**Kick-off: walking exoskeleton for the gait laboratory**

Our gait group needs a lower-limb walking exoskeleton, used with two forearm crutches, for studies with people who have a spinal cord injury. We will build ten sets a year for ourselves and partner clinics.

**Use.** The wearer weighs up to 110 kg, walks on level indoor floors at 1.5 km/h, stands up and sits down. One charge lasts three hours. Our gait records suggest a mean draw of 59 W. Our chargers serve 28.8 V smart batteries. Sets travel by air, so no battery may exceed 100 Wh.

**Motion.** Hips and knees are powered, each with 25 N m lasting and 95 N m for a few seconds. Hips move from 15° back to 95° forward at 100°/s, knees from straight to 95° at 130°/s. Ankles must yield 10° each way.

**Safety.** If power fails or the stop is struck, a standing wearer must be let down with the knees bending no faster than 20°/s.

**Fit.** The first frame suits slim participants: hips up to 300 mm broad, hip joint 910 mm and knee 530 mm above the floor, shoes EU 43. Knee to ankle must adjust from 400 to 450 mm. Wider frames will follow and use the same drives, hence the 110 kg.

**Limits.** At most 700 mm wide as worn, crutches aside, to pass our doors. At most 30 kg in all, with crutches and instruments.

**Service.** One person swaps a powered joint within two minutes, with one simple hand tool at most and no cables to unplug.

**Measurement.** We record the axial load in each crutch up to 1,000 N, using our in-line load cells with 3/8-24 studs, and the force under the heel and the first and fifth metatarsals. Data goes by radio to a logger on the frame. Crutch height adjusts by 150 mm.

**Cost.** Aim for 25,000 euros in parts per set.

---

**1. What the frame has to carry**

The worst step puts the whole wearer on the ball of one foot: 110 kg × 9.81 = 1,080 N, 105 mm ahead of the ankle. A crutch may take half of wearer and frame, about 650 N. I design the drives for a peak of 110 N m, above the 95 asked. At a shin brace 134 mm below the knee that becomes 110 / 0.134 = 820 N. Both hips together press on the lower back, 170 mm below the waist band, with 220 / 0.17 = 1,290 N.

**2. Four flat drives outside the legs**

Each joint needs a large reduction in little mass. A planetary gearhead for 110 N m weighs about 3 kg, and four would break the 30 kg limit. A strain wave set of 100 to 1 weighs 0.24 kg, so I use a short-cup component set with a 90 mm flat outer-rotor motor. Four ready-made joint drives would take most of the 25,000 euros, so we build our own round bought gears, motors and bearings.

With an assumed efficiency of 0.7:

- Hip: 0.56 N m × 100 × 0.7 = 39 N m lasting, at 120°/s.
- Knee: 0.44 N m × 100 × 0.7 = 31 N m lasting, at 155°/s.
- Gear: 47 N m rated, 110 N m peak. At the peak the hip motors work at 2.8 times their rating and the knee motors at 3.5, for seconds only.
- Cup joint: nine M5 screws hold 9 × 7.8 kN × 0.15 × 15 mm = 158 N m by friction.
- Output bearing: one crossed roller bearing, 60 × 76 × 8 mm. The foot's load acts 74 mm inboard, which makes 1,080 + 2 × 80 N m / 0.068 m = 3.4 kN against 8.6 kN.

A pin in a notch inside the drum's rim stops the hip at 20° back and 110° forward, and the knee at 0 and 110°. No open stop there can catch a finger.

**3. Ankles on springs**

Two more drives of about 2.6 kg would take the set from 26.9 to about 32 kg. The ankle therefore works on two springs of 32 N/mm, 27 mm from its pivot. With 8 mm preload the foot stays level up to 32 × 8 × 0.027 = 7 N m, and it reaches its 15° stop at about 13 N m.

**4. Joints that come off with their wiring**

Drives bolted into the frame would be lighter, but a swap would mean opening covers and unplugging cables. Instead each module has a quick release at both ends. A handle turns an 18 mm pin through 45°, and three radial pins climb ramps in a socket. Three 6 mm keys carry the torque, 110 / (3 × 0.021) = 1.75 kN each, so the socket is nitriding steel, hardened.

A disc spring shuts the seat. Shims of 0.65 mm under the handle press it to its rated 5.19 kN, which holds 5.19 kN × 24.5 mm = 127 N m, against 1,080 N × 86 mm = 93 N m from the foot. Shims of 0.5 mm would give 4.05 kN and 99 N m, only 6% in hand.

Each radial pin takes 5.19 / 3 = 1.73 kN, 2.5 mm outside the main pin. That bends it with about 350 MPa, against a strength of over 2,000 at its 60 HRC. The 3.1 mm roof over each ramp sees about 480 MPa nominal, against a yield of 720. Locking takes about 13 N m, and release at most 7 × 5.19 / 4.05 = 9 N m.

Beside the pin, floating boards with fourteen contacts join supply and data. Only the shanks do without. Coded ribs and pins keep a module off the wrong joint or side, as windings and ranges differ.

**5. Links that bolt instead of weld**

The frame is aluminium 7075-T6, for strength at low mass. It cracks when fusion welded, so the waist posts are screwed to a rolled band of 80 × 10 mm, and the thigh tube takes bonded and screwed tongues. The hip's lower coupling has its connector turned 25° to the rear.

The shank bar, 34 × 13 mm, slides in the shank head and is screwed at 10 mm steps, for 390 to 460 mm from knee to ankle. Sideways it sees 1,080 N × 63.5 mm = 69 N m, and fore and aft 113 N m. Through a threaded hole that gives 84 + 45, about 130 MPa nominal, against a yield of 503.

The foot hangs from a 6 mm stirrup that enters the shoe from the outer side. At its ground head, 64 × 5.6 mm, 78 N m sideways gives 232 MPa, and fore-and-aft bending adds 30. In the slope below, twisting brings the total to about 300. Hardened stainless steel 420 yields at about 680 even after a high temper.

For the sole plate, carbon laminate would be lighter. Twenty plates a year do not repay lay-up tooling within the cost aim, so it is 8 mm 7075, laser-cut.

**6. Power, stopping and cables**

Three hours at 59 W need 177 Wh, more than one battery may hold on an aircraft. Two packs of 94.7 Wh sit side by side on the back, and either can carry the full 15 A.

The brief asks for a slow descent, not a hold, so I leave out holding brakes. A relay on each drive board falls back when supply or enable is lost and shorts the motor's phases. The stop button behind the right hip cuts the supply to both legs.

The 700 mm width leaves 158 mm outside each link. The drives use 70. The leg cables may therefore loop freely outside the posts, where they reach about 110 mm. From there the wires run inside posts and thighs. They cross the hip in a 7 mm deep chamber under its inner cap, near the axis, where they flex least.

**7. Instruments**

Each crutch is cut near its tip for the load cell. Three film sensors lie under each insole, against the sole plate, so the foot meets a smooth face. Four radio boxes share one board and one lid shape. A single-board computer on the back unit logs the data.

The printed crutch grip alone is good for 650 N, 350 N short of what we measure. It therefore has a metal core: a 12 mm bar of quenched and tempered steel, through a 7075 post that is bonded 40 mm deep into the tube. The bar slides in from the front and is bonded too. With 1,000 N in the middle of the hand, 70 mm ahead of the tube, the core sees 70 N m:

- Bar: 413 MPa, against a yield of 900.
- Post, at its cross bore: 286 MPa at most, against 503.
- Tube, at its upper end: about 180 MPa, against 240.

**8. Making ten sets a year**

- Arms, plates, link ends and ankle bodies: milled from 7075. Inside corners take cutter radii, and bearing and gear seats are finished in one set-up each.
- Carriers, caps, hubs, pins, sockets and grip cores: turned, then milled or drilled.
- Back plate, side supports, dock plate and sole plates: laser-cut, and bent where needed. The back plate's 40 mm bend radius is over six thicknesses, as 7075-T6 needs.
- Covers, cases, brace shells and grips: PA12, laser-sintered. No moulds at this volume, and clips and wire ways come free.
- Belts, cuffs and straps: cut flat from fabric.
- Bought: motors, gears, bearings, seals, disc springs, plungers, packs, load cells, connectors and shoes.

**9. Assembly and service**

1. Screw the motor to its plate, then fit hub and wave generator.
2. Mesh the two splines while the cup is round, and slide them over the slowly turning wave generator.
3. Add drum, bearing, retainer and cap, then releases, boards, wires and covers.
4. Screw the posts to the waist band and build downwards: hip module, thigh, knee module, shank and foot.
5. Add braces, shoes and heel boxes, then back unit, back plate and belt. Crutches come last.

Packs pull out by hand. A module slides off sideways once both handles are turned.

**10. Check against the brief**

- 110 kg at 1.5 km/h, standing up and sitting down: to be tested. The stresses above are nominal, and each step repeats them. Fatigue at the shank bar's threaded holes and the stirrup's bends must be worked out before release.
- Three hours: to be tested. New packs give 189 / 59 = 3.2 h on paper, if the 59 W holds. Packs that have lost more than about 6% of their capacity miss it. A pack must be replaced once it stores under 177 / 2 = 88.5 Wh; a higher draw in the test raises this limit.
- 28.8 V and 100 Wh: met, 94.7 Wh a pack.
- Torque, speed and range of hips and knees: met by rating, each with the values in section 2. The speeds hold at 28.8 V and fall with the voltage: below 28.8 × 130 / 155 = 24.2 V, about 3 V a cell, the knees miss their 130°/s. Packs can sink that far, so either the controller must call for a swap sooner, which costs running time, or the drives need faster windings. After that they are to be tested on nearly empty packs. Ankle: met, 15°.
- Slow descent: missed in a deep bend by my estimate, otherwise to be tested. I estimate 15°/s with 54 N m on a knee. Above 54 × 20 / 15 = 72 N m, which a deep bend can bring, it would pass the 20°/s allowed. Each knee module needs a damper that engages only when supply or enable is lost, sized for the deepest bend; it adds mass and perhaps width.
- Fit: met, hip joint at 910 mm and knee at 530, shoes EU 43, 340 mm between the hip caps, 308 mm inside the belt above them, and 390 to 460 mm of shank.
- Width: met, about 605 mm over the cable loops. A knee damper may stand out 158 − 70 = 88 mm beyond its drive at most.
- Mass: to be weighed with knee dampers and knee guards fitted. I estimate 26.9 kg without them, so together they may add 30 − 26.9 = 3.1 kg at most.
- Swap in two minutes: to be tested. Fingers cannot give the 13 N m of locking or the 9 N m of release, so a face spanner is the one tool.
- Crutch load: met by the cell, which takes 1,112 N. The grip's metal core is worked out for 1,000 N in section 7, and the whole grip is to be tested at 1,000. Height: met, 175 mm, but the cell's lead must be taped afresh when the height changes. Foot force: three sensors a foot, to be calibrated once their range is checked against the load that each carrier gathers. Radio link to the logger: to be tested.
- Cost: not costed. A priced parts list has to be set against the 25,000 euros.

Weak spots I accept, save where I name a change or a sum still to do:

- This frame fits slim wearers only, and few people of 110 kg are slim.
- With both knees at 110 N m the packs allow a rise of only about 15°/s. From 95° that takes over 6 s, and whether the knee motors stand the heat so long is still to be worked out.
- The coupling has 37% in hand. A harder blow opens the seat against its spring. After the spring's last 0.2 mm it strikes the radial pins and roofs directly, and their stress then needs its own sum.
- The knee covers close to about 4 mm at full flexion and can pinch. A folding guard must keep fingers out of this gap at every angle, and has to be tested at 110°.
- The stirrup is bent at 1.5 thicknesses and may crack there, so each one gets a crack test before hardening and another after it.

The model that follows still lacks the knee dampers and knee guards. Both hold up its release to a wearer.

design.py (build123d, millimetres) builds the pieces and their assembly, and ends with product, the parts list, where each made piece names the folder of its shop programs. Part 1 of 4:

FILE: design.py
"""Lower-limb walking exoskeleton with four plug-on joint modules, two instrumented crutches and sensing insoles."""

import functools
import math

from build123d import *


# ---------------------------------------------------------------- skeleton
HIP_Z, THIGH, SHANK = 910, 380, 430  # one wearer's size: thigh links come in steps of 20, and the shank is set
KNEE_Z = HIP_Z - THIGH
ANKLE_Z = KNEE_Z - SHANK
WAIST_SIZES, WAIST_SIZE = {"small": 340, "medium": 380, "large": 420}, "small"  # room between the hip caps
HIP_CAP_Z = -22
LINK_X = WAIST_SIZES[WAIST_SIZE] / 2 - HIP_CAP_Z  # outer face of the links; the leg pieces have z = 0 there, z outward and y up
HIP_RANGE, KNEE_RANGE, ANKLE_RANGE = (-20, 110), (0, 110), (-15, 15)
SIDES = {"left": 1, "right": -1}

# ---------------------------------------------------------------- joint module
UPPER_PIN, LOWER_PIN = 122, 116  # joint axis to the two quick releases
HIP_CRANK = 25  # the hip's lower arm is cranked to the rear
DRUM_R, RIM_R, BARREL_R, COVER_CUT_R = 50, 52.5, 53, 57.5
DRUM_Z, ARM_Z, ARM_TOP = -6, 12, 24
PLATE_Z, PLATE_TOP, PLATE_HALF, ARM_HALF = 25, 35, 28, 26.5
RIB_END, BOARD_POCKET = 96, 32
RIB_FROM, RIB_ROOT, NECK_BLEND = 56.5, 5, 25  # the motor plate's ribs rise round the drum from a root radius, where its neck flares into the disc
KNEE_COVER_END = -45  # under the barrel, the knee arm cover's horns stop short of that flare at full flexion
TAIL_ROOM = 4  # depth of the hip arm's pocket for its connector board's solder tails
STOP_AT, STOP_D, STOP_L = 47.5, 6, 20  # the pin runs in a notch inside the drum's rim
COVER_Z, COVER_TOP, NOSE_TOP, ARM_COVER_TOP, WALL = 33.5, 70, 62, 33, 2
RATIO, GEAR_D, GEAR_Z, GEAR_TOP, CUP_Z, CUP_ROOM = 100, 85, 20, 27, 10, 66  # short-cup strain wave set, size 25
SPLINE_PCD, SPLINE_SCREWS, CUP_PCD, CUP_SCREWS, CUP_BORE, CAM_BORE, CAM_PCD = 75, 12, 30, 9, 20, 24, 30
BEARING_ID, BEARING_OD, BEARING_Z, BEARING_TOP = 60, 76, -4, 4  # crossed roller bearing
NIP, SPIGOT_PLAY = 0.3, 0.005  # each bearing ring stands so far out of its seat; radial play of the spigots that centre the mesh
CUP_THREAD, CUP_HEADS_Z, CLAMP_RING_TOP = 5, -2.5, CUP_Z + 7.6  # nine M5 of class 12.9, at 7.8 kN each, hold 158 N m by friction
CUP_PIN_D, CUP_PIN_L, CUP_PIN_R, CUP_PIN_ANGLES = 3, 10, 16.5, (110, 270)
CAP_Z, CAP_PCD, CAP_SCREWS, RETAINER_PCD, RETAINER_SCREWS = -12, 88, 8, 53, 8
MOTOR_D, MOTOR_L, MOTOR_PILOT, MOTOR_PCD, SHAFT_D = 90, 27, 24, 40, 10
HUB_Z, CAM_Z, HUB_TOP, SEAL_ID, WEB_Z = 18.2, 20.7, 32.5, 16, 29
WIPER_R, WIPER_KEY, WIPER_ACCESS = 47.5, 1.5, 2.4  # a hexagon key reaches the wiper's tail through cap and drum, to set it in the closed joint
DRIVER_HALF, DRIVER_Y, DRIVER_END, DRIVER_NOTCH, PCB = 27, 55, 111, (8, 68), 1.6
DRIVER_HOLES = [(x, y) for y in (59, 91.5) for x in (-23.5, 23.5)]
DRIVER_LAND = 7  # width of the lands that the drive board is screwed onto
WING_FROM, RELAY_END, BANK_END = 10.5, 130, 135  # the drive board forks round the handle's neck, for its braking relay and its capacitor bank
COVER_SCREWS_Y, ARM_SCREWS_Y, SIDE_SCREW_Z = (83, 103), (-21, -39), 18
GUIDE_HOLES, CROSSING_Y, CHAMBER_Z, HIP_CAP_T = [(-22, 58.5), (22, 58.5)], 58, -15.4, 3
DUCT_R, DUCT_TURN, GRIP_D, GRIP_SLIT, CAP_POSTS = 62, 45, 4.2, 2.4, (45, 225, 262)  # cable way over the hip

# ---------------------------------------------------------------- quick release
SOCKET_D, SOCKET_H, CROWN_D, CROWN_TOP, PIN_D = 50, 12, 30, 19.5, 18
RADIAL_D, RADIAL_Z, PLUNGER_Z, LOCK_TURN, LOCKED_AT = 5, 13.9, 6, 45, 10  # locked, the radial pins stand 10 degrees past the ramps' crests
PLUNGER_ANGLES = (90, 210, 330)
SOCKET_PCD, KEY_PCD, KEY_D, KEY_L, KEY_SEAT, VENT_D = 37, 42, 6, 14, 9, 3.2
CODE_AT, CODE_L = (8, -29), 26  # a knee's pin finds a hole only in the shank of its own side
CODES = {"Left hip": -9, "Right hip": 3, "Left knee": -3, "Right knee": 9}  # where the ribs of each joint's connector frames stand
NEEDLE_ID, NEEDLE_OD, NEEDLE_Z, NEEDLE_H, RACE_T = 25, 42, ARM_TOP - 1, 4, 1  # needle thrust bearing AXK 2542 between two AS washers
DISC_ID, DISC_OD, DISC_T, DISC_H = 18.3, 35.5, 2, 2.2  # DIN 2093 A 35.5, 2.8 high when free: 5.19 kN, which keeps the seat shut up to 127 N m
DISC_Z, SHIM, SHIM_D = NEEDLE_Z + NEEDLE_H, 0.65, 25
PIN_TOP = DISC_Z + DISC_H + SHIM
DOG_W, DOG_H, PIN_THREAD, PIN_THREAD_L, PIN_BORE_Z = 6, 3, 8, 11.8, 10.5  # two dogs under the handle drive the pin by its slot
HANDLE_D, HANDLE_FOOT, HANDLE_BASE, NECK_D, LOBE_H = 50, 24.5, 32, 18, 10
SHORT_TOP, LONG_TOP = 40, 65
SPANNER_PCD, SPANNER_HOLE, SPANNER_DEPTH = 40.4, 5.2, 6  # any two of the lobes' holes take a face spanner 35 x 5, DIN 3116
COLLAR_D, COLLAR_Z, COLLAR_TOP, PIN_FLOAT = 22, 19.9, 20.9, 0.55  # unlocked, the spring is almost free, so that fingers can turn the handle
LINK_T, LINK_HALF, LINK_END, NECK_Y = 12, 28.5, 58.5, 32
PLUG_Y, CONTACT_PITCH, FLOAT = -39, 2.54, 2
BOARD_W, BOARD_H, BOARD_ARC, FLOAT_Z, FLOAT_GAP = 50, 32, 28, -5.1, 0.5
SOLDER_ROOM = 2.2  # depth of the pocket that keeps a link off its floating board's solder joints and supply copper
BOARD_HOLES = [(x, PLUG_Y + y) for y in (-10.5, 10.5) for x in (-20, 20)]
FRAME_W, FRAME_H, POST_D = 33, 18, 4.6
FRAME_TOP, NOSE_Z, MOUTH_Z, PIN_TIP = 8, 2, 5.3, 1.3  # the frames meet 2 before the contacts, and centre the board first
FRAME_HOLES = [(-13.4, PLUG_Y), (13.4, PLUG_Y)]
CONTACTS = [((k - (n - 1) / 2) * CONTACT_PITCH, PLUG_Y + y * CONTACT_PITCH) for n, y in ((8, 0.5), (6, -0.5)) for k in range(n)]
CHANNEL_X, CHANNEL_W, CHANNEL_Z = 2, 7, -5  # wire channel in the links

# ---------------------------------------------------------------- thigh, shank, foot
PROFILE_W, PROFILE_H, PROFILE_WALL, TONGUE_L = 50, 15, 2, 36
PROFILE_L = THIGH - UPPER_PIN - LOWER_PIN - 2 * NECK_Y
PROFILE_Z = HIP_Z - LOWER_PIN - NECK_Y - PROFILE_L / 2
TONGUE_HOLES = [(x, NECK_Y + 20) for x in (-15, 15)]
CLAMP_HOLES = [(x, y) for x in (-29.5, 29.5) for y in (-26, 26)]
CUFF_X, CUFF_Z, CUFF_H, CUFF_R, CUFF_TOP_R, CLOTH = LINK_X - 102, 603, 135, 66, 78, 4
SHIN_X, SHIN_Z, SHIN_R, SHIN_ROD_Y, SHIN_LUG_X = LINK_X - 88, 396, 66, 86, 13
SHIN_FRAME, SHIN_WINDOW, SHIN_HOLES = (108, 48, 12), (76, 26), (57, 77)
SHANK_END, SHANK_HALF, SHANK_HOLES = 141, 26, (109, 129)
SHANK_BOSS_Y, SHANK_BOSS = 92, 3  # the head thickens round the two screws that hold the bar
BAR_W, BAR_T, BAR_Z, BAR_FROM, BAR_TO, BAR_STEP = 34, 13, -4, 24, 242, 10
SHANK_SETTINGS = (390, 460)  # knee to ankle with this bar; shorter legs take a shorter one
ANKLE_HALF, ANKLE_TOP, ANKLE_T, ANKLE_MID, ANKLE_WEB, ANKLE_HOLES = 38, 92, 24, -2, 4, (34, 78)
ANKLE_IN, ANKLE_OUT = ANKLE_MID - ANKLE_T / 2, ANKLE_MID + ANKLE_T / 2
PIVOT_D, BUSH_L, THRUST_D, THRUST_T = 14, 5, 26, 1.5
PIVOT_END = ANKLE_IN - 0.1  # the screw's washer is clamped on the pivot's end, and cannot draw the fork shut
SPRING_X, SPRING_BORE, NOSE_BORE, SHOULDER, PISTON_SEAT, PISTON_L, SPRING_L = 27, 14, 8, 7, 15, 18, 55
ADJUSTER_D, ADJUSTER_DEPTH = 16, 20
STIRRUP_T, STIRRUP_HALF, STIRRUP_R, EAR_FROM, EAR = 6, 32, 9, 33, 6
EYE_T, EYE_FROM = 5.6, -15  # the stirrup's head is ground on both faces to this thickness
GLUE_LINE, FORK_PLAY, FORK_ROOT = 0.05, 0.2, 1
FORK_HALF = EYE_T / 2 + GLUE_LINE + THRUST_T + FORK_PLAY / 2
SLOT_TOP = (Rot(0, 0, ANKLE_RANGE[1]) * Pos(EAR_FROM, SHOULDER)).position.Y
EAR_DROP = EAR * math.tan(math.radians(ANKLE_RANGE[1]))  # so that each ear lands flat in the fork
STIRRUP_EARS = [(EAR_FROM, SHOULDER), (EAR_FROM + EAR, SHOULDER - EAR_DROP), (EAR_FROM + EAR, -3), (STIRRUP_HALF, -12)]
FOOT_X, SOLE_Z, SOLE_T, INSOLE_T = LINK_X - 74, 20, 8, 5
TREAD_Y = SOLE_Z - STIRRUP_T / 2 - ANKLE_Z
STIRRUP_PATH = [(ANKLE_MID, 13.6), (ANKLE_MID, -23), (-37, -45), (-37, TREAD_Y), (-98, TREAD_Y)]  # z, y of its middle
TREAD_HALF, TREAD_W, TREAD_CORNER, TREAD_ROOT = 63, 40, 14, 8  # under the sole it reaches to the arch and the heel
SOLE_HOLES = [(x, y) for x in (-14, 6) for y in (-54, 54)]
SENSOR_SPOTS = [(0, 30, 180), (-21, -110, -14), (26, -100, 24)]  # heel, first and fifth metatarsal: x, y, turn
SENSOR_TAIL, PUCK_H, FILM_T, CARRIER_T = 42, 1, 0.5, 2
LEAD_EXIT_Y, LEAD_GROOVE = -30, (4.4, 2.5)  # width and depth of the grooves under the insole
LEAD_WAYS = [[*way, (-45, LEAD_EXIT_Y)] for way in ([(0, -8), (0, LEAD_EXIT_Y)], [(-12, -74), (-1, LEAD_EXIT_Y)], [(11, -66), (-5, LEAD_EXIT_Y)])]

# ---------------------------------------------------------------- waist and back unit
WAIST_Z, BAND_H, BAND_T, BAND_Y, BAND_R, BAND_CORNER = HIP_Z + 200, 80, 10, 140, 90, 8
BAND_HOLES = [(a, b) for a in (-16, 16) for b in (-22, 22)]
POST_TOP, INLET_Y, INLET_BACK, INLET_T = 121, 29, 48, 7
LEG_SOCKET_Y, LEG_SOCKET_H, LEG_THREAD, LEG_NUT, LEG_NUT_H, INLET_FACE, INLET_WALL = 25, 12, 16, 19, 4, -1, 4  # M12 L-coded socket, IEC 61076-2-111, on an M16 x 1.5 thread
BACK_T, BACK_R, BACK_BEND, WING_TURN = 6, 40, 52, 20  # 7075-T6 bends cold at no less than six thicknesses
BACK_OUTLINE = [(50, 70), (50, -75), (BACK_BEND, -100), (BACK_BEND, -235)]
WING_OUTLINE, WING_CORNER = [(0, -100), (19, -122), (52, -135), (60, -158), (47, -196), (0, -235)], 22
BACK_HOLES, BACK_TOP_HOLES, SUPPORT_HOLES = [(-16, 0), (16, 0)], [(-16, 48), (16, 48)], [(61, -22), (61, 22)]
BELT_HALF, BELT_FRONT, BELT_R, BELT_FROM, BELT_TO = LINK_X - 34, -115, 85, -72, 76
ANCHOR_HALF, ANCHOR_T, ANCHOR_HOLES = 18, 3, [(0, -12), (0, 12)]  # the waist straps are clamped to the posts
DOCK_HOLES, CASE_HOLES = [(x, y) for x in (-36, 36) for y in (-24, 24)], [(x, y) for x in (-72, 72) for y in (-100, -10)]
DOCK_Z, CASE_Z, LID_Z, UNIT_Z, UNIT_LID_Z, LID_T = 6, 36, 86, 89, 119, 3
CASE_HALF, CASE_FROM, CASE_TO, DOCK_TO = 85, -114, 90, 114
PACK, PACK_X, PACK_Y, PACK_Z = (79, 152, 23), 42, 8, 20
MAIN_W, MAIN_FROM, MAIN_TO, MAIN_Z = 116, -110.5, 4, 46
MAIN_HOLES = [(x, y) for x in (-53, 53) for y in (-105.5, -1)] + [(0, -52)]
LID_HOLES = [(x, y) for x in (-78.5, 78.5) for y in (-86, 83.5)]
UNIT_OUTLINE = [(75, 112), (75, 4), (54, -30)]
UNIT_HOLES, UNIT_FEET = [(-68, 105), (68, 105), (-56, -13), (56, -13)], [(x, y) for x in (-64, 64) for y in (15, 70)]
COMPUTER_AT, BANK_AT, BANK = (-25, 71), (5, 10), (90, 58, 22)
AERIAL_AT, LEG_GLAND_AT, STOP_GLAND_AT, CLIP_TURN = (68, 70), (24, 66), (-22, 70), 48
LEG_CABLE_D, STOP_CABLE_D, LEG_LOOP = 8, 4, [(LINK_X + x, y, WAIST_Z + z) for x, y, z in ((88, 52, -38), (106, 62, 8), (84, 72, 56), (36, 86, 68))]
PENDANT, PENDANT_AT, PENDANT_TILT, PENDANT_TURNS = (84, 40, 46), (6 - LINK_X, 142, WAIST_Z - 88), 28, (38, 47)

# ---------------------------------------------------------------- crutches and radio boxes
TIP_AT, NECK_AT, CRUTCH_TOE_IN = (465, -450, 32), (322, -235, 800), 4
UPPER_TUBE, LOWER_TUBE = (22, 1.3, 310, 880), (19, 1.5, 77, 560)  # diameter, wall, from, to
CLIP_AT, HEIGHT_STEP, NECK_FROM, GRIP_AT, GRIP_L = 440, 25, 810, 912, 125
GRIP_POST, GRIP_BAR = (NECK_FROM + 30, GRIP_AT + 10), (12, -9, 121)  # the grip's metal core: from, to; diameter, from, to
STEM_TURN, STEM_L, ARM_CUFF_D = 22, 215, 96
CELL_Z, CELL_H, STUD_D, INSERT_L = 62, 13, 9.525, 50  # load cell with 3/8-24 UNF studs
BOX, BOX_AT, BOX_OFF, BOX_CLAMPS, HEEL_BOX_AT = (100, 84, 32), 752, 68, (-42, 42), (62, 160)
BOX_HOLES = [(x, y) for x in (-44.5, 44.5) for y in (-36.5, 36.5)]
LEG_Y, LEG_R, LEG_ARM_T, LEG_ARMS, CORD_D = 7, 48, 3, (-22, 24), 2  # the heel box sits on the back of the leg
RADIO, RADIO_Z, RADIO_HOLES = (80, 62), 16, [(x, y) for x in (-36, 36) for y in (-27, 27)]
POUCH, POUCH_FOAM = (62, 50, 10), (40, 12, 4.3)  # the foam is 6 thick when free, and the board squeezes it by a third
BUTTON_AT, LAMP_AT, LEAD_HOLE_Z, GROMMET_D = (28, -17), (28, 0), RADIO_Z + 4, 5

# ---------------------------------------------------------------- plugs and their pins
BUS, PHASES, POT_LEADS = ("+28V", "GND", "CANH", "CANL"), ("U", "V", "W"), ("+3V3", "ANGLE", "GND")
FEEDBACK, SWITCH_LEADS = ("+5V", "GND", "HALL_1", "HALL_2", "HALL_3", "ENC_A", "ENC_B"), ("WAKE", "ON", "+3V3", "LAMP")
PACK_LEADS = ("PACK", "GND", "SMB_CLOCK", "PACK", "GND", "SMB_DATA")  # two contacts and two wires for each pole
BRIDGE_LEADS, INSOLE_LEADS = ("+3V3", "GND", "CELL_P", "CELL_N"), ("+3V3", "HEEL", "+3V3", "BALL_1", "+3V3", "BALL_5")
PADS_X, PADS_Y, PAD_PITCH = 4.8, -51.4, 3
WIRE_PADS = {ref: [(way * (PADS_X + i * PAD_PITCH), PADS_Y + j * PAD_PITCH) for i in (0.5, -0.5) for j in (0.5, -0.5)] for ref, way in (("J2", -1), ("J3", 1))}
LINK_PINS_Y, LINK_PEGS = -52.8, [(-2.35, -48.5), (2.35, -48.5)]  # the link board's Micro-Fit 43650 socket
DRIVER_PLUGS = {"J1": (-2, 74.8), "J2": (16, 74.6), "J3": (-17, 66), "J4": (14, 59.2)}
RADIO_PLUGS = {"J1": (-30, 17.5), "J2": (0, 17), "J3": (-22, -17)}
MAIN_PLUGS = {"J1": (-48, -54), "J2": (48, -54), "J3": (-38, -6), "J4": (38, -6), "J5": (50, -30), "J7": (-46, -75), "J8": (48, -75), "J9": (-50, -30)}

PITCH = {2.5: 0.45, 3: 0.5, 4: 0.7, 5: 0.8, 6: 1, 8: 1.25, 16: 2, STUD_D: 1.058}
CLEAR = {2.5: 2.9, 3: 3.4, 4: 4.5, 5: 5.5, 6: 6.6, 8: 9}
PILOT = 2.3  # for 2.9 thread-forming screws
PRESS, LIGHT_PRESS = 0.02, 0.015  # holes for pressed m6 pins are reamed so much under size; the second is for thin walls
ON_BASE = (Align.CENTER, Align.CENTER, Align.MIN)
ALONG_X, ALONG_Y = Plane.YZ, Plane.ZX  # points on them are (y, z) and (z, x)


# ================================================================ features
def polar(radius, angle):
    return radius * math.cos(math.radians(angle)), radius * math.sin(math.radians(angle))


def ring_of(diameter, count, start=0):
    return [polar(diameter / 2, start + 360 * k / count) for k in range(count)]


def both_sides(half):
    return half + [(-x, y) for x, y in reversed(half)]


def radial(angle):
    """The plane whose z points outward at this angle, with y along the piece's axis."""
    return Plane((0, 0, 0), (*polar(1, angle + 90), 0), (*polar(1, angle), 0))


def disc(diameter, *points, bore=0):
    with BuildSketch() as sketch:
        with Locations(*(points or [(0, 0)])):
            Circle(diameter / 2)
            if bore:
                Circle(bore / 2, mode=Mode.SUBTRACT)
    return sketch.sketch


def block(x0, x1, y0, y1, radius=0):
    with BuildSketch() as sketch:
        with Locations(((x0 + x1) / 2, (y0 + y1) / 2)):
            if radius:
                RectangleRounded(abs(x1 - x0), abs(y1 - y0), radius)
            else:
                Rectangle(abs(x1 - x0), abs(y1 - y0))
    return sketch.sketch


def shape(points, radius=0):
    clockwise = sum(a[0] * b[1] - b[0] * a[1] for a, b in zip(points, points[1:] + points[:1])) < 0
    with BuildSketch() as sketch:
        Polygon(*(points[::-1] if clockwise else points), align=None)
        if radius:
            fillet(sketch.vertices(), radius)
    return sketch.sketch


def hexagon(across):
    return shape(ring_of(across / math.cos(math.pi / 6), 6))


def slot(a, b, width):
    with BuildSketch() as sketch:
        SlotCenterPoint(((a[0] + b[0]) / 2, (a[1] + b[1]) / 2), b, width)
    return sketch.sketch


def sector(inner, outer, start, end):
    return disc(2 * outer, bore=2 * inner) & shape([(0, 0)] + [polar(2 * outer, start + (end - start) * k / 6) for k in range(7)])


def blended(sketch, radius):
    """The outline with its inside corners rounded, as a cutter leaves them."""
    face = sketch.face()
    inside = [v for v in face.vertices() if sum(face.is_inside(Vector(v) + Vector(*polar(0.1, a + 1))) for a in range(0, 360, 10)) > 19]
    return Sketch([face.fillet_2d(radius, inside)]) if inside else sketch


def strip(points, thickness, *radii):
    """Edge view of a strip bent along the middle line through these points, with one inner radius, or one for each bend."""
    middles = [radius + thickness / 2 for radius in radii]
    with BuildSketch() as sketch:
        with BuildLine() as middle:
            FilletPolyline(*points, radius=middles if len(middles) > 1 else middles[0])
        for edge in middle.edges():
            a, b = edge @ 0, edge @ 1
            if edge.geom_type == GeomType.LINE:
                across = (b - a).normalized().cross(Vector(0, 0, thickness / 2))
                add(shape([(p.X, p.Y) for p in (a + across, b + across, b - across, a - across)]))
            else:
                centre = edge.arc_center
                fan = shape([(0, 0)] + [((p - centre).X * 3, (p - centre).Y * 3) for p in (a, edge @ 0.5, b)])
                add(Pos(centre) * (disc(2 * edge.radius + thickness, bore=2 * edge.radius - thickness) & fan))
    return sketch.sketch


def pad(sketch, start, end, on=Plane.XY, mode=Mode.ADD):
    extrude(on.offset(min(start, end)) * sketch, abs(end - start), dir=on.z_dir, mode=mode)


def pocket(sketch, start, end, on=Plane.XY):
    pad(sketch, start, end, on, Mode.SUBTRACT)


def turned(profile, on=Plane.XY, mode=Mode.ADD):
    """Revolves (radius, z) points."""
    revolve(on.location * (Plane.XZ * shape(profile)), Axis(on.origin, on.z_dir), mode=mode)


def drill(points, diameter, start, end, on=Plane.XY, sink=0):
    """Holes from start to end, with a 90 degree countersink or lead-in of diameter sink at the start."""
    mouth = on.offset(start) if end > start else Plane(on.offset(start).origin, on.x_dir, -on.z_dir)
    with Locations(mouth):
        with Locations(*[(x, y if end > start else -y) for x, y in points]):
            Cylinder(diameter / 2, abs(end - start), align=ON_BASE, mode=Mode.SUBTRACT)
            if sink:
                Cone(sink / 2, diameter / 2, (sink - diameter) / 2, align=ON_BASE, mode=Mode.SUBTRACT)


def countersunk(points, thread, start, end, on=Plane.XY):
    drill(points, CLEAR[thread], start, end, on, sink=2.24 * thread)  # ISO 10642


def blind_thread(points, thread, start, end, on=Plane.XY):
    drill(points, thread, start, end, on)
    drill(points, round(thread - PITCH[thread], 2), end, end + math.copysign(2 * PITCH[thread], end - start), on)


def crowned(sketch, start, end, radius):
    """A solid on this outline whose edge at the end is rounded."""
    with BuildPart() as solid:
        pad(sketch, start, end)
        fillet(solid.edges().group_by(Axis.Z)[-1 if end > start else 0], radius)
    return solid.part


# ================================================================ joint module
SPLINE_HOLES, CUP_HOLES, CAM_HOLES = ring_of(SPLINE_PCD, SPLINE_SCREWS, 15), ring_of(CUP_PCD, CUP_SCREWS, 90), ring_of(CAM_PCD, 4, 45)
CAP_HOLES, RETAINER_HOLES, MOTOR_HOLES = ring_of(CAP_PCD, CAP_SCREWS, 22.5), ring_of(RETAINER_PCD, RETAINER_SCREWS), ring_of(MOTOR_PCD, 3, 90)
SOCKET_HOLES, KEY_HOLES = ring_of(SOCKET_PCD, 3), ring_of(KEY_PCD, 3, 60)
CUP_PINS = [polar(CUP_PIN_R, a) for a in CUP_PIN_ANGLES]
POST_HOLES = {side: [polar(CAP_PCD / 2, (90 + side * (a - 90)) % 360) for a in CAP_POSTS] for side in SIDES.values()}
UPPER, LOWER = Pos(0, UPPER_PIN), Pos(0, -LOWER_PIN) * Rot(0, 0, 180)


def cranked(side):
    """Where the connector of the hip's lower coupling lies, about its pin."""
    return Rot(0, 0, -HIP_CRANK * side)


def key_seats(points, face, back, on=Plane.XY):
    """Reamed holes with a floor to press the pins home on, and a vent through it."""
    drill(points, KEY_D - LIGHT_PRESS, face, face + math.copysign(KEY_SEAT, back - face), on, sink=KEY_D + 0.6)
    drill(points, VENT_D, face, back, on)


def coupling_seat(at):
    """Bore for the main pin, room for its collar and for the socket's crown, and seats for the thrust bearing and the three keys."""
    on = Plane(at)
    pocket(disc(CROWN_D + 1), ARM_Z, CROWN_TOP + 0.5, on)
    pocket(disc(COLLAR_D + 1), ARM_Z, COLLAR_TOP + PIN_FLOAT, on)
    drill([(0, 0)], PIN_D, COLLAR_TOP + PIN_FLOAT, ARM_TOP, on, sink=PIN_D + 0.6)
    pocket(disc(NEEDLE_OD + 0.3, bore=NEEDLE_ID - 0.1), NEEDLE_Z, ARM_TOP, on)
    key_seats(KEY_HOLES, ARM_Z, ARM_TOP, on)


def make_motor_plate():
    with BuildPart() as plate:
        pad(blended(disc(2 * DRUM_R) + slot((0, 0), (0, UPPER_PIN), 2 * PLATE_HALF), NECK_BLEND), ARM_Z, PLATE_TOP)
        add(crowned(disc(2 * RIB_FROM), ARM_Z, PLATE_Z, RIB_ROOT), mode=Mode.SUBTRACT)  # the drum turns here
        pocket(block(-40, 40, RIB_END, 160), ARM_TOP, PLATE_TOP)
        pocket(block(-15.5, 15.5, 40, 89, 4.5), ARM_Z, PLATE_Z)  # wires and solder tails
        lands = [slot((x, y), (2 * x, y), DRIVER_LAND) for x, y in DRIVER_HOLES[2:]]
        lands += [block(x - math.copysign(DRIVER_LAND / 2, x), 2 * x, 40, y + DRIVER_LAND / 2, 3.4) for x, y in DRIVER_HOLES[:2]]
        pocket(block(-40, 40, 45, RIB_END + 5) - blended(block(-60, 60, 30, DRIVER_Y - 1) + lands[2:], 3.2) - lands[:2], BOARD_POCKET, PLATE_TOP)
        pocket(block(-7, 7, 63.5, 74, 3.2), PLATE_Z, PLATE_TOP)
        drill([(0, 0)], GEAR_D, PLATE_Z, GEAR_TOP, sink=GEAR_D + 0.8)
        pocket(disc(CUP_ROOM + 3), GEAR_TOP, GEAR_TOP + 0.8)  # O-ring 67 x 1
        pocket(disc(CUP_ROOM), GEAR_TOP, WEB_Z)
        drill([(0, 0)], MOTOR_PILOT, WEB_Z, PLATE_TOP, sink=MOTOR_PILOT + 0.8)  # one bore for the seal and the motor's pilot
        drill([(0, 0)], MOTOR_PILOT, PLATE_TOP, WEB_Z, sink=MOTOR_PILOT + 0.6)
        countersunk(MOTOR_HOLES, 5, WEB_Z, PLATE_TOP)
        drill(SPLINE_HOLES, 3, GEAR_TOP, PLATE_TOP)
        drill([(0, STOP_AT)], STOP_D - PRESS, PLATE_TOP, PLATE_Z, sink=STOP_D + 0.6)
        coupling_seat(UPPER)
        blind_thread(BOARD_HOLES, 2.5, ARM_Z, ARM_Z + 5.5, Plane(UPPER))
        blind_thread(GUIDE_HOLES, 3, ARM_Z, ARM_Z + 7)
        blind_thread(DRIVER_HOLES, 2.5, PLATE_TOP, PLATE_TOP - 5.5)
        for way in (1, -1):
            blind_thread([(y, SIDE_SCREW_Z) for y in COVER_SCREWS_Y], 3, way * PLATE_HALF, way * (PLATE_HALF - 7), ALONG_X)
    return plate.part


def output_arm(turns, crank=0, code=0):
    """Drum and lower arm in one. The ends of the notch inside its rim meet the stop pin when it has turned by either of turns."""
    plug = LOWER * cranked(crank)
    knuckle = (plug * Pos(0, -LINK_END)).position
    outline = disc(2 * RIM_R) + slot((0, -LOWER_PIN), (knuckle.X, knuckle.Y), 2 * ARM_HALF) + block(knuckle.X - ARM_HALF, knuckle.X + ARM_HALF, knuckle.Y, 0)
    play = 0.2
    beside = math.degrees(play / STOP_AT)
    ends = 90 - max(turns) + beside, 90 - min(turns) - beside
    notch = sector(40, STOP_AT + STOP_D / 2 + play, *ends) + [slot(polar(40, a), polar(STOP_AT, a), STOP_D + 2 * play) for a in ends]
    with BuildPart() as arm:
        pad(blended(outline, 3.2), ARM_Z, ARM_TOP)
        pad(disc(2 * DRUM_R), DRUM_Z, ARM_Z)
        pocket(disc(GEAR_D + 4), BEARING_TOP + 3, ARM_TOP)
        pocket(notch, PLATE_TOP - STOP_L - 0.5, ARM_TOP)
        pocket(disc(BEARING_OD - 5), DRUM_Z, ARM_TOP)
        drill([(0, 0)], BEARING_OD, DRUM_Z, BEARING_TOP, sink=BEARING_OD + 1)  # H7
        blind_thread(CAP_HOLES, 4, DRUM_Z, DRUM_Z + 8)
        blind_thread([(0, -WIPER_R)], 3, ARM_TOP, ARM_TOP - 8)
        drill([(0, -WIPER_R)], WIPER_ACCESS, DRUM_Z, ARM_TOP - 8)
        coupling_seat(LOWER)
        if crank:
            pocket(block(-15.5, 15.5, -55, -33, 4.5), ARM_Z, ARM_Z + TAIL_ROOM, Plane(plug))
            blind_thread(BOARD_HOLES, 2.5, ARM_Z, ARM_Z + 5.5, Plane(plug))
        else:
            pocket(block(-15.5, 15.5, -55, -37, 4.5), ARM_Z, ARM_TOP, Plane(plug))
            key_seats([(code * CODE_AT[0], CODE_AT[1])], ARM_Z, ARM_TOP, Plane(plug))
        for way in (1, -1):
            blind_thread([(y, SIDE_SCREW_Z) for y in ARM_SCREWS_Y], 3, way * ARM_HALF, way * (ARM_HALF - 7), Plane(plug * ALONG_X.location))
    return arm.part


def make_left_hip_arm():
    return output_arm([-a for a in HIP_RANGE], 1)


def make_right_hip_arm():
    return output_arm(HIP_RANGE, -1)


def make_left_knee_arm():
    return output_arm(KNEE_RANGE, code=1)


def make_right_knee_arm():
    return output_arm([-a for a in KNEE_RANGE], code=-1)


CARRIER_PROFILE = [(22.5, BEARING_Z + NIP), (BEARING_ID / 2 - 0.5, BEARING_Z + NIP), (BEARING_ID / 2, BEARING_Z + NIP + 0.5), (BEARING_ID / 2, BEARING_TOP), (32.5, BEARING_TOP), (32.5, 7.8),
                   (44, 7.8), (44, GEAR_Z + 2), (GEAR_D / 2 + 0.4, GEAR_Z + 2), (GEAR_D / 2, GEAR_Z + 1.6), (GEAR_D / 2, GEAR_Z), (CUP_ROOM / 2 + 1.5, GEAR_Z),
                   (CUP_ROOM / 2 + 1.5, GEAR_Z - 0.8), (CUP_ROOM / 2, GEAR_Z - 0.8), (CUP_ROOM / 2, CUP_Z + 1), (22.5, CUP_Z + 1)]


def make_bearing_carrier():
    with BuildPart() as carrier:
        turned(CARRIER_PROFILE)
        drill(SPLINE_HOLES, CLEAR[3], 7, GEAR_Z)
        drill(SPLINE_HOLES, 6, 7, 13)
        blind_thread(RETAINER_HOLES, 3, BEARING_Z, BEARING_Z + 8)
    return carrier.part


RETAINER_PROFILE = [(22, BEARING_Z - 3), (32.5, BEARING_Z - 3), (32.5, BEARING_Z), (22, BEARING_Z)]


def make_bearing_retainer():
    with BuildPart() as retainer:
        turned(RETAINER_PROFILE)
        countersunk(RETAINER_HOLES, 3, BEARING_Z - 3, BEARING_Z)
    return retainer.part


DRUM_SPIGOT, CUP_SPIGOT = BEARING_OD / 2 - SPIGOT_PLAY, CUP_BORE / 2 - SPIGOT_PLAY
CAP_PROFILE = [(0, CAP_Z), (DRUM_R - 0.8, CAP_Z), (DRUM_R, CAP_Z + 0.8), (DRUM_R, DRUM_Z - NIP), (DRUM_SPIGOT, DRUM_Z - NIP), (DRUM_SPIGOT, BEARING_Z - 0.4),
               (DRUM_SPIGOT - 0.4, BEARING_Z), (20, BEARING_Z), (20, CUP_Z), (CUP_SPIGOT, CUP_Z), (CUP_SPIGOT, CUP_Z + 1.2),
               (CUP_SPIGOT - 0.3, CUP_Z + 1.5), (0, CUP_Z + 1.5)]
CUP_PIN_HOLE = CUP_PIN_D + 0.2, 4  # diameter, and depth in the cap: the pins only clock, as the spigot centres and the screws carry the torque


def make_output_cap():
    with BuildPart() as cap:
        turned(CAP_PROFILE)
        pocket(disc(BEARING_OD - 6, bore=41), BEARING_Z - 4, BEARING_Z)  # room for the retainer
        drill(CUP_HOLES, CLEAR[CUP_THREAD], CAP_Z, CUP_Z)
        drill(CUP_HOLES, 9, CAP_Z, CUP_HEADS_Z)
        drill([(0, -WIPER_R)], WIPER_ACCESS, CAP_Z, DRUM_Z)
        countersunk(CAP_HOLES, 4, CAP_Z, DRUM_Z)
        drill(sorted({*POST_HOLES[1], *POST_HOLES[-1]}), 3, CAP_Z, DRUM_Z)
        drill(CUP_PINS, CUP_PIN_HOLE[0], CUP_Z, CUP_Z - CUP_PIN_HOLE[1])
    return cap.part


HUB_PROFILE = [(SHAFT_D / 2, HUB_Z), (19.5, HUB_Z), (19.5, CAM_Z), (CAM_BORE / 2 - 0.01, CAM_Z), (CAM_BORE / 2 - 0.01, GEAR_TOP - 0.5), (CAM_BORE / 2 - 0.51, GEAR_TOP),
               (SEAL_ID / 2, GEAR_TOP), (SEAL_ID / 2, HUB_TOP - 0.6), (SEAL_ID / 2 - 0.3, HUB_TOP), (SHAFT_D / 2, HUB_TOP)]
KEY_W, KEYWAY_TO = 3, 6.4  # DIN 6885 for a 10 mm shaft


def make_input_hub():
    with BuildPart() as hub:
        turned(HUB_PROFILE)
        countersunk(CAM_HOLES, 3, HUB_Z, CAM_Z)
        pocket(block(0, KEYWAY_TO, -KEY_W / 2, KEY_W / 2), HUB_Z, HUB_TOP)
    return hub.part


CLAMP_RING_PROFILE = [(7.5, CUP_Z + 1.8), (CUP_BORE / 2 - 0.35, CUP_Z + 1.8), (CUP_BORE / 2 - 0.05, CUP_Z + 2.1), (CUP_BORE / 2 - 0.05, CUP_Z + 3), (19, CUP_Z + 3),
                      (19.5, CUP_Z + 3.5), (19.5, CLAMP_RING_TOP), (7.5, CLAMP_RING_TOP)]


def make_clamp_ring():
    with BuildPart() as ring:
        turned(CLAMP_RING_PROFILE)
        drill(CUP_HOLES, CUP_THREAD, CUP_Z + 3, CLAMP_RING_TOP)
        drill(CUP_PINS, CUP_PIN_D - LIGHT_PRESS, CLAMP_RING_TOP, CUP_Z + 3, sink=CUP_PIN_D + 0.6)
    return ring.part


def make_motor_cover():
    def outline(inset):
        neck = shape(both_sides([(33 - inset, 0), (33 - inset, 60), (31 - inset, UPPER_PIN - 12), (31 - inset, UPPER_PIN)]))
        return blended(disc(2 * (BARREL_R - inset)) + neck + disc(2 * (31 - inset), (0, UPPER_PIN)), 8 + inset)

    def nose(inset):
        return shape([(84 - inset / 2, COVER_TOP - inset), (94 - inset / 2, NOSE_TOP - inset), (170, NOSE_TOP - inset), (170, 80), (84 - inset / 2, 80)])

    with BuildPart() as room:
        add(crowned(outline(WALL), CAP_Z - 1, COVER_TOP - WALL, 3))
        pocket(nose(WALL), -60, 60, ALONG_X)
    with BuildPart() as cover:
        add(crowned(outline(0), CAP_Z, COVER_TOP, 5))
        pocket(nose(0), -60, 60, ALONG_X)
        add(room.part, mode=Mode.SUBTRACT)
        pocket(disc(2 * COVER_CUT_R), CAP_Z, COVER_Z)  # the drum shows here
        pocket(block(-40, 40, 100, 160), CAP_Z, 0.5)  # and the link here
        pocket(disc(86, bore=84), COVER_TOP - 0.6, COVER_TOP)
        pocket(block(-50, 50, 0, 160) - outline(0.5), COVER_Z - 0.8, COVER_Z)  # seam round the neck
        for angle in (0, 180, 270):  # ribs stand on the plate and keep the barrel off the rotor
            pad(block(-1.5, 1.5, PLATE_TOP, COVER_TOP - 3), MOTOR_D / 2 + 2.5, BARREL_R - 1.5, radial(angle))
        pad(disc(HANDLE_D + 4, (0, UPPER_PIN)), NOSE_TOP - 9, NOSE_TOP - 1)
        drill([(0, UPPER_PIN)], HANDLE_D + 1, NOSE_TOP, NOSE_TOP - 10, sink=HANDLE_D + 3)
        screws = [(y, SIDE_SCREW_Z) for y in COVER_SCREWS_Y]
        for way in (1, -1):
            pad(disc(10, *screws), way * PLATE_HALF, way * 30.8, ALONG_X)
            drill(screws, 6.4, way * 35, way * 30.3, ALONG_X)
        drill(screws, CLEAR[3], -35, 35, ALONG_X)
    return cover.part


def arm_cover(crank):
    plug = LOWER * cranked(crank)

    def outline(inset):
        half = ARM_HALF + 2.5 - inset
        if not crank:
            return slot((0, -LOWER_PIN), (0, -20), 2 * half)
        knuckle = (plug * Pos(0, -LINK_END)).position
        return blended(slot((0, -LOWER_PIN), (knuckle.X, knuckle.Y), 2 * half) + slot((knuckle.X, knuckle.Y), (knuckle.X, -10), 2 * half), 6 + inset)

    with BuildPart() as cover:
        add(crowned(outline(0), 0.5, ARM_COVER_TOP, 3))
        pocket(outline(WALL), 0, ARM_COVER_TOP - WALL)
        pocket(disc(2 * DRUM_R + 2), 0, ARM_COVER_TOP)
        pocket(disc(2 * RIM_R + 4), 0, ARM_TOP + 0.5)  # clears the rim and the arm's root
        pocket(block(-70, 70, -14 if crank else KNEE_COVER_END, 40), 0, ARM_COVER_TOP)
        drill([(0, -LOWER_PIN)], HANDLE_D + 1, ARM_COVER_TOP, ARM_TOP)
        across, screws = Plane(plug * ALONG_X.location), [(y, SIDE_SCREW_Z) for y in ARM_SCREWS_Y]
        for way in (1, -1):
            pad(disc(9, *screws), way * ARM_HALF, way * (ARM_HALF + 1), across)
        drill(screws, CLEAR[3], -32, 32, across)
    return cover.part


def make_knee_arm_cover():
    return arm_cover(0)


def make_left_hip_arm_cover():
    return arm_cover(1)


def make_right_hip_arm_cover():
    return arm_cover(-1)


def neck_filler():
    """Closes the gap between drum and link."""
    pad(block(-PLATE_HALF, PLATE_HALF, 42, 63) - disc(2 * DRUM_R + 2), CAP_Z, ARM_Z - 0.6)
    pad(disc(7, *GUIDE_HOLES), 0, ARM_Z)
    drill(GUIDE_HOLES, CLEAR[3], CAP_Z, ARM_Z)
    drill(GUIDE_HOLES, 6.2, CAP_Z, ARM_Z - 4)


def make_knee_filler():
    with BuildPart() as filler:
        neck_filler()
    return filler.part


def make_hip_cable_guide():
    """Covers the plug of the wires that cross the hip; they are pressed sideways through the slit into its nose."""
    floor = HIP_CAP_Z + HIP_CAP_T + 0.4
    with BuildPart() as guide:
        neck_filler()
        pad(block(-5, 5, 43, 56, 2), floor, CAP_Z - 0.5)
        pad(block(-10.5, 10.5, DRUM_R + 1, 63), floor, CAP_Z + 1)
        pocket(block(-8.5, 8.5, 53, 63.2), CHAMBER_Z - GRIP_D / 2, ARM_Z)
        pocket(block(-TAB_HALF - 0.5, TAB_HALF + 0.5, 53, 63.2), ARM_Z - PCB - 0.5, ARM_Z)
        pocket(block(-GRIP_SLIT / 2, GRIP_SLIT / 2, 42, 54), CHAMBER_Z, CAP_Z)
        pocket(block(-3.5, 3.5, DRUM_R - 1, 54), CHAMBER_Z - GRIP_D / 2, CAP_Z + 1)
        drill([(CHAMBER_Z, 0)], GRIP_D, 43, DRUM_R, ALONG_Y, sink=GRIP_D + 1)
    return guide.part


def hip_cap(side):
    """Lid of the flat chamber in which the wires cross the hip; it turns with the thigh. The wires are laid in through the slit."""
    turn = -90 + side * DUCT_TURN
    duct, head, drum = Plane(Rot(0, 0, turn)), LOWER * cranked(side), disc(2 * DRUM_R + 2)
    with BuildSketch() as outline:
        make_hull((drum + disc(22, polar(DUCT_R - 3, turn)) + head * disc(16, (-side * 16, -LINK_END - 9.5))).edges())
        add(head * block(-60, 60, -LINK_END - 1, 0) - drum, mode=Mode.SUBTRACT)  # its tail ends in a seam along the thigh's cover
    with BuildPart() as cap:
        add(crowned(outline.sketch, HIP_CAP_Z + HIP_CAP_T, HIP_CAP_Z, 2))
        pad(sector(DRUM_R - 3, DRUM_R - 1, turn - 90, turn + 90), HIP_CAP_Z + 2, CAP_Z)
        pad(disc(9, *POST_HOLES[side]), HIP_CAP_Z + 2, CAP_Z)
        pad(block(46, DUCT_R + 5, -6, 6, 2), HIP_CAP_Z + 2, CAP_Z, duct)
        pad(block(DRUM_R + 2, DUCT_R + 5, -6, 6, 2), CAP_Z, -2, duct)
        pocket(block(54, DUCT_R + 3.2, -3.5, 3.5), CHAMBER_Z - 3, 0, duct)
        pocket(block(45, 55, -GRIP_SLIT / 2, GRIP_SLIT / 2), CHAMBER_Z, 0, duct)
        drill([(0, CHAMBER_Z)], GRIP_D, 46, 55, Plane(duct.location * ALONG_X.location), sink=GRIP_D + 1.4)
        countersunk(POST_HOLES[side], 3, HIP_CAP_Z, CAP_Z)
    return cap.part


def make_left_hip_cap():
    return hip_cap(1)


def make_right_hip_cap():
    return hip_cap(-1)


def make_drive_board():
    half, end = DRIVER_NOTCH
    with BuildPart() as board:
        outline = block(-DRIVER_HALF, DRIVER_HALF, DRIVER_Y, DRIVER_END, 2) + block(WING_FROM, DRIVER_HALF, DRIVER_END - 10, RELAY_END, 2)
        outline += shape([(-WING_FROM, DRIVER_END - 10), (-WING_FROM, BANK_END), (2 - DRIVER_HALF, BANK_END), (-DRIVER_HALF, BANK_END - 6), (-DRIVER_HALF, DRIVER_END - 10)], 2)
        pad(blended(outline, 2) - block(-half, half, 40, end, 3), 0, PCB)
        drill(DRIVER_HOLES, 2.7, 0, PCB)
    return board.part


# ---------------------------------------------------------------- bought parts of the drive
def make_motor_stator():
    with BuildPart() as stator:
        turned([(6.5, PLATE_TOP - 2), (MOTOR_PILOT / 2, PLATE_TOP - 2), (MOTOR_PILOT / 2, PLATE_TOP), (27, PLATE_TOP), (27, PLATE_TOP + 4), (MOTOR_D / 2, PLATE_TOP + 4),
                (MOTOR_D / 2, PLATE_TOP + 5.6), (27, PLATE_TOP + 5.6), (27, PLATE_TOP + 22), (6.02, PLATE_TOP + 22), (6.02, PLATE_TOP), (6.5, PLATE_TOP)])
        with Locations((0, 0, PLATE_TOP + 15.5)), PolarLocations(33, 18):
            Box(13, 8, 13)  # wound teeth
        pad(block(-20, 20, 35, 53, 2), PLATE_TOP + 4, PLATE_TOP + 5.6)  # tongue with the leads
        drill(MOTOR_HOLES, 5, PLATE_TOP, PLATE_TOP + 8)
    return stator.part


def make_motor_rotor():
    top = PLATE_TOP + MOTOR_L
    with BuildPart() as rotor:
        turned([(0, HUB_Z + 0.3), (SHAFT_D / 2 - 0.4, HUB_Z + 0.3), (SHAFT_D / 2, HUB_Z + 0.7), (SHAFT_D / 2, HUB_TOP), (6, HUB_TOP), (6, top - 3), (40.5, top - 3), (40.5, PLATE_TOP + 8),
                (MOTOR_D / 2, PLATE_TOP + 8), (MOTOR_D / 2, top - 1.5), (MOTOR_D / 2 - 1.5, top), (0, top)])
        drill([(0, 0)], 4, HUB_Z, HUB_Z + 9)
        pocket(slot((0, 23.5), (0, 28.5), KEY_W), SHAFT_D / 2 - 1.8, 6, ALONG_X)
    return rotor.part


def make_shaft_key():
    with BuildPart() as key:
        pad(slot((0, 23.5), (0, 28.5), KEY_W), SHAFT_D / 2 - 1.8, SHAFT_D / 2 + 1.2, ALONG_X)
    return key.part


def make_circular_spline():
    with BuildPart() as spline:
        pad(disc(GEAR_D, bore=63.8), GEAR_Z, GEAR_TOP)
        chamfer(spline.edges().filter_by(GeomType.CIRCLE).sort_by(SortBy.RADIUS)[-2:], 0.4)
        drill(SPLINE_HOLES, CLEAR[3], GEAR_Z, GEAR_TOP)
    return spline.part


def make_flexspline():
    with BuildPart() as cup:
        turned([(CUP_BORE / 2, CUP_Z + 0.4), (CUP_BORE / 2 + 0.4, CUP_Z), (20, CUP_Z), (20, CUP_Z + 2.4), (31.4, CUP_Z + 2.4), (31.4, GEAR_Z), (31.8, GEAR_Z), (31.8, GEAR_TOP),
                (30.8, GEAR_TOP), (30.8, CUP_Z + 3), (CUP_BORE / 2 + 0.4, CUP_Z + 3), (CUP_BORE / 2, CUP_Z + 2.6)])
        drill(CUP_HOLES, CLEAR[CUP_THREAD], CUP_Z, CUP_Z + 3)
        drill(CUP_PINS, CUP_PIN_HOLE[0], CUP_Z, CUP_Z + 3)
    return cup.part


def make_wave_generator():
    with BuildPart() as cam:
        pad(disc(61.5), CAM_Z, GEAR_TOP)
        chamfer(cam.edges().sort_by(Axis.Z)[0], 0.5)
        drill([(0, 0)], CAM_BORE, CAM_Z, GEAR_TOP, sink=CAM_BORE + 0.8)
        pocket(disc(57, bore=49), GEAR_TOP - 1, GEAR_TOP)  # its ball race
        drill(CAM_HOLES, 3, CAM_Z, GEAR_TOP)
    return cam.part

def make_ring(bore, diameter, height, edge=0):
    """Bearing rings, seals, washers, bushes and the room of a coil spring."""
    with BuildPart() as ring:
        pad(disc(diameter, bore=bore), 0, height)
        if edge:
            chamfer(ring.edges().filter_by(GeomType.CIRCLE), edge)
    return ring.part


def make_o_ring():
    with BuildPart() as ring:
        Torus(34, 0.5)
    return ring.part


def make_potentiometer():
    with BuildPart() as foil:
        pad(sector(WIPER_R - 2.5, WIPER_R + 2.3, 97, 400) + block(-14, -7, 47, 60), PLATE_Z - 0.5, PLATE_Z)
        pad(block(-14, -7, 57.5, 60), PLATE_Z - 2.5, PLATE_Z)  # crimped tail
    return foil.part


def make_wiper():
    with BuildPart() as wiper:
        turned([(0, -7), (1.5, -7), (1.5, -0.3), (1.2, 0), (0.7, 0), (0.3, 0.5), (0, 0.5)])
        pocket(hexagon(WIPER_KEY), -7, -5)
    return wiper.part


def make_thermal_pad():
    with BuildPart() as gap_pad:
        pad(block(-19, 19, 86, 95), BOARD_POCKET, PLATE_TOP + 0.5)  # the board squeezes it by 14%
    return gap_pad.part


# ================================================================ quick release
SOCKET_PROFILE = [(PIN_D / 2, 0), (SOCKET_D / 2, 0), (SOCKET_D / 2, SOCKET_H - 0.5), (SOCKET_D / 2 - 0.5, SOCKET_H), (CROWN_D / 2, SOCKET_H), (CROWN_D / 2, CROWN_TOP - 0.5),
                  (CROWN_D / 2 - 0.5, CROWN_TOP), (PIN_D / 2 + 0.5, CROWN_TOP), (PIN_D / 2, CROWN_TOP - 0.5)]
GROOVE_END, GROOVE_MOUTH, GROOVE_W, GROOVE_FROM = -5, (2.7, 10.2), RADIAL_D + 0.2, 5
NOTCHES, NOTCH_MOUTH, CROSS_HOLE = [((0.98 * x, 0.98 * y), (1.5 * x, 1.5 * y)) for x, y in KEY_HOLES], KEY_D + 1.2, 6
RAMP_R = 4.2  # the ramp flattens as the spring is loaded, so that locking takes no more than about 13 N m


def groove():
    """Side view of a bayonet groove: mouth, ramp and straight run. The ramp is cut straight along the radius at its crest, not helical"""
    roof, r, (lip, far) = RADIAL_Z + RADIAL_D / 2, GROOVE_W / 2, GROOVE_MOUTH
    ramp = block(0, lip, roof - r, roof + RAMP_R) - disc(2 * RAMP_R, (0, roof + RAMP_R))
    return slot((GROOVE_END + r, roof - r), (far - r, roof - r), GROOVE_W) + block(lip, far, roof - r, CROWN_TOP + 4) + ramp


def make_socket():
    with BuildPart() as socket:
        turned(SOCKET_PROFILE)
        drill(SOCKET_HOLES, 6, 0, SOCKET_H)
        for ends in NOTCHES:
            pocket(slot(*ends, KEY_D + 0.08), 0, SOCKET_H)
            extrude(Plane.XY.offset(SOCKET_H) * slot(*ends, NOTCH_MOUTH), -1, taper=45, mode=Mode.SUBTRACT)
        for angle in PLUNGER_ANGLES:
            pocket(groove(), GROOVE_FROM, CROWN_D, radial(angle))
            drill([(0, PLUNGER_Z)], 6, SOCKET_D / 2, 0, radial(angle))
            drill([(0, PLUNGER_Z)], CROSS_HOLE, SOCKET_D / 2, 0, radial(angle + 180))
    return socket.part


PIN_R = PIN_D / 2 - 0.04
PIN_PROFILE = [(0, 0.3), (PIN_R - 1.1, 0.3), (PIN_R, 4.4), (PIN_R, COLLAR_Z), (COLLAR_D / 2, COLLAR_Z), (COLLAR_D / 2, COLLAR_TOP), (PIN_R, COLLAR_TOP),
               (PIN_R, PIN_TOP - 0.5), (PIN_R - 0.5, PIN_TOP), (0, PIN_TOP)]  # the arm pushes it in by the collar, and its 15 degree nose lifts the plungers
RADIAL_FROM, RADIAL_HOLE_TO, DETENT_D = 4, 2, 3.1


def dog_slot():
    return block(-DOG_W / 2 - 0.04, DOG_W / 2 + 0.04, -PIN_R - 4, PIN_R + 4)


def make_main_pin():
    with BuildPart() as pin:
        turned(PIN_PROFILE)
        pocket(dog_slot(), PIN_TOP - DOG_H - 0.2, PIN_TOP)
        drill([(0, 0)], PIN_THREAD, PIN_TOP, PIN_TOP - PIN_THREAD_L)
        drill([(0, 0)], PIN_THREAD - PITCH[PIN_THREAD], PIN_TOP, PIN_BORE_Z)
        for angle in PLUNGER_ANGLES:
            drill([(0, RADIAL_Z)], RADIAL_D - PRESS / 2, PIN_D / 2, RADIAL_HOLE_TO, radial(angle - LOCKED_AT))
            drill([(0, PLUNGER_Z)], DETENT_D, PIN_D / 2, PIN_D / 2 - 2, radial(angle))
    return pin.part


NECK_FOOT = 3, SHIM_D + 2  # height and diameter of the cone in which the long handle's neck ends


def handle_profile(top):
    rim, (step, foot), under = [(HANDLE_D / 2, top - 0.6), (HANDLE_D / 2 - 0.6, top), (0, top)], NECK_FOOT, top - LOBE_H - 3
    neck = [(HANDLE_D / 2, HANDLE_BASE), (foot / 2, HANDLE_BASE), (NECK_D / 2, HANDLE_BASE + step), (NECK_D / 2, under), (HANDLE_D / 2, under)]
    return [(0, HANDLE_FOOT), (HANDLE_D / 2, HANDLE_FOOT)] + (neck if top > SHORT_TOP else []) + rim


def lobe_height(top):
    return min(LOBE_H, top - HANDLE_BASE)


def handle(top):
    """Fingers turn it until the bayonet catches; locking takes about 75 N on a face spanner, and release 50 N. Its skirt houses thrust bearing and disc spring."""
    with BuildPart() as knob:
        turned(handle_profile(top))
        for point in ring_of(84, 3, 30):
            pocket(disc(62, point), top - lobe_height(top), top)  # three lobes stay
        drill(ring_of(SPANNER_PCD, 3, 90), SPANNER_HOLE, top, top - SPANNER_DEPTH)
        pocket(disc(NEEDLE_OD + 0.3) - block(-DOG_W / 2, DOG_W / 2, -8.4, 8.4, 1), HANDLE_FOOT, PIN_TOP)
        pocket(disc(NEEDLE_OD), HANDLE_FOOT, PIN_TOP - DOG_H)
        countersunk([(0, 0)], PIN_THREAD, top, HANDLE_FOOT)
    return knob.part


def make_upper_handle():
    return handle(LONG_TOP)


def make_lower_handle():
    return handle(SHORT_TOP)


def make_disc_spring():
    with BuildPart() as spring:
        turned([(DISC_ID / 2, DISC_Z + DISC_H - DISC_T), (DISC_OD / 2, DISC_Z), (DISC_OD / 2, DISC_Z + DISC_T), (DISC_ID / 2, DISC_Z + DISC_H)])
    return spring.part


BALL_PLUNGER_D = 6  # thread, M
BALL_PLUNGER_L = 15  # body length, without the nose
BALL_PLUNGER_NOSE = 3.5  # ball diameter
BALL_PLUNGER_S = 1  # stroke; the nose stands out as far
BALL_PLUNGER_SLOT = 0  # screwdriver slot's width; 0 with a hexagon socket
BALL_PLUNGER_HEX = 3  # hexagon socket across flats; 0 with a slot
BALL_PLUNGER_DEEP = 2.4  # depth of the slot or socket


def make_ball_plunger_body():
    r = BALL_PLUNGER_NOSE / 2
    lip = 0.12 * r
    mouth = math.sqrt(r * r - max(0, r - BALL_PLUNGER_S - lip) ** 2) + 0.02
    with BuildPart() as body:
        with Locations((0, 0, -BALL_PLUNGER_L / 2)):
            Cylinder(BALL_PLUNGER_D / 2, BALL_PLUNGER_L)
        chamfer(body.edges().filter_by(GeomType.CIRCLE), 0.08 * BALL_PLUNGER_D)
        with Locations((0, 0, -lip / 2)):
            Cylinder(mouth, lip, mode=Mode.SUBTRACT)  # rolled in, keeps the ball
        with Locations((0, 0, -lip - 0.3 * BALL_PLUNGER_L)):
            Cylinder(r + 0.05, 0.6 * BALL_PLUNGER_L, mode=Mode.SUBTRACT)  # room for the spring
        if BALL_PLUNGER_SLOT:
            with Locations((0, 0, BALL_PLUNGER_DEEP / 2 - BALL_PLUNGER_L)):
                Box(2 * BALL_PLUNGER_D, BALL_PLUNGER_SLOT, BALL_PLUNGER_DEEP, mode=Mode.SUBTRACT)
        else:
            with BuildSketch(Plane.XY.offset(-BALL_PLUNGER_L)):
                RegularPolygon(BALL_PLUNGER_HEX / 2, 6, major_radius=False)
            extrude(amount=BALL_PLUNGER_DEEP, mode=Mode.SUBTRACT)
    return body.part


def make_ball_plunger_ball():
    with BuildPart() as ball:
        with Locations((0, 0, BALL_PLUNGER_S - BALL_PLUNGER_NOSE / 2)):
            Sphere(BALL_PLUNGER_NOSE / 2)
    return ball.part


def board_outline(more=0):
    return block(-BOARD_W / 2 - more, BOARD_W / 2 + more, PLUG_Y - BOARD_H / 2 - more, PLUG_Y + BOARD_H / 2 + more, 5 + more) - disc(2 * (BOARD_ARC - more))


def frame_outline(more=0):
    return block(-FRAME_W / 2 - more, FRAME_W / 2 + more, PLUG_Y - FRAME_H / 2 - more, PLUG_Y + FRAME_H / 2 + more, 4.5 + more)


def contact_block(more=0):
    return block(-10.4 - more, 10.4 + more, PLUG_Y - 2.8 - more, PLUG_Y + 2.8 + more)


TAB_HALF = 10


def coupling_board(outline, pegs=()):
    with BuildPart() as board:
        pad(outline, 0, PCB)
        if pegs:
            drill(pegs, 3, 0, PCB)
        drill(BOARD_HOLES, POST_D + FLOAT, 0, PCB)
        drill(FRAME_HOLES, 2.4, 0, PCB)
    return board.part


def make_connector_board():
    return coupling_board(board_outline())


def make_link_board():
    return coupling_board(board_outline(), LINK_PEGS)


def make_hip_inlet_board():
    return coupling_board(blended(board_outline() + block(-TAB_HALF, TAB_HALF, CROSSING_Y - UPPER_PIN - 4, PLUG_Y, 1.5), 1))


def code_ribs(code, more=0):
    """A module of another joint or side stands 6 mm off on them, where neither keys, bayonet nor contacts engage."""
    return Sketch() + [block(way * code - 2 - more, way * code + 2 + more, PLUG_Y + way * (5 - more), PLUG_Y + way * (FRAME_H / 2 - 0.5)) for way in (1, -1)]
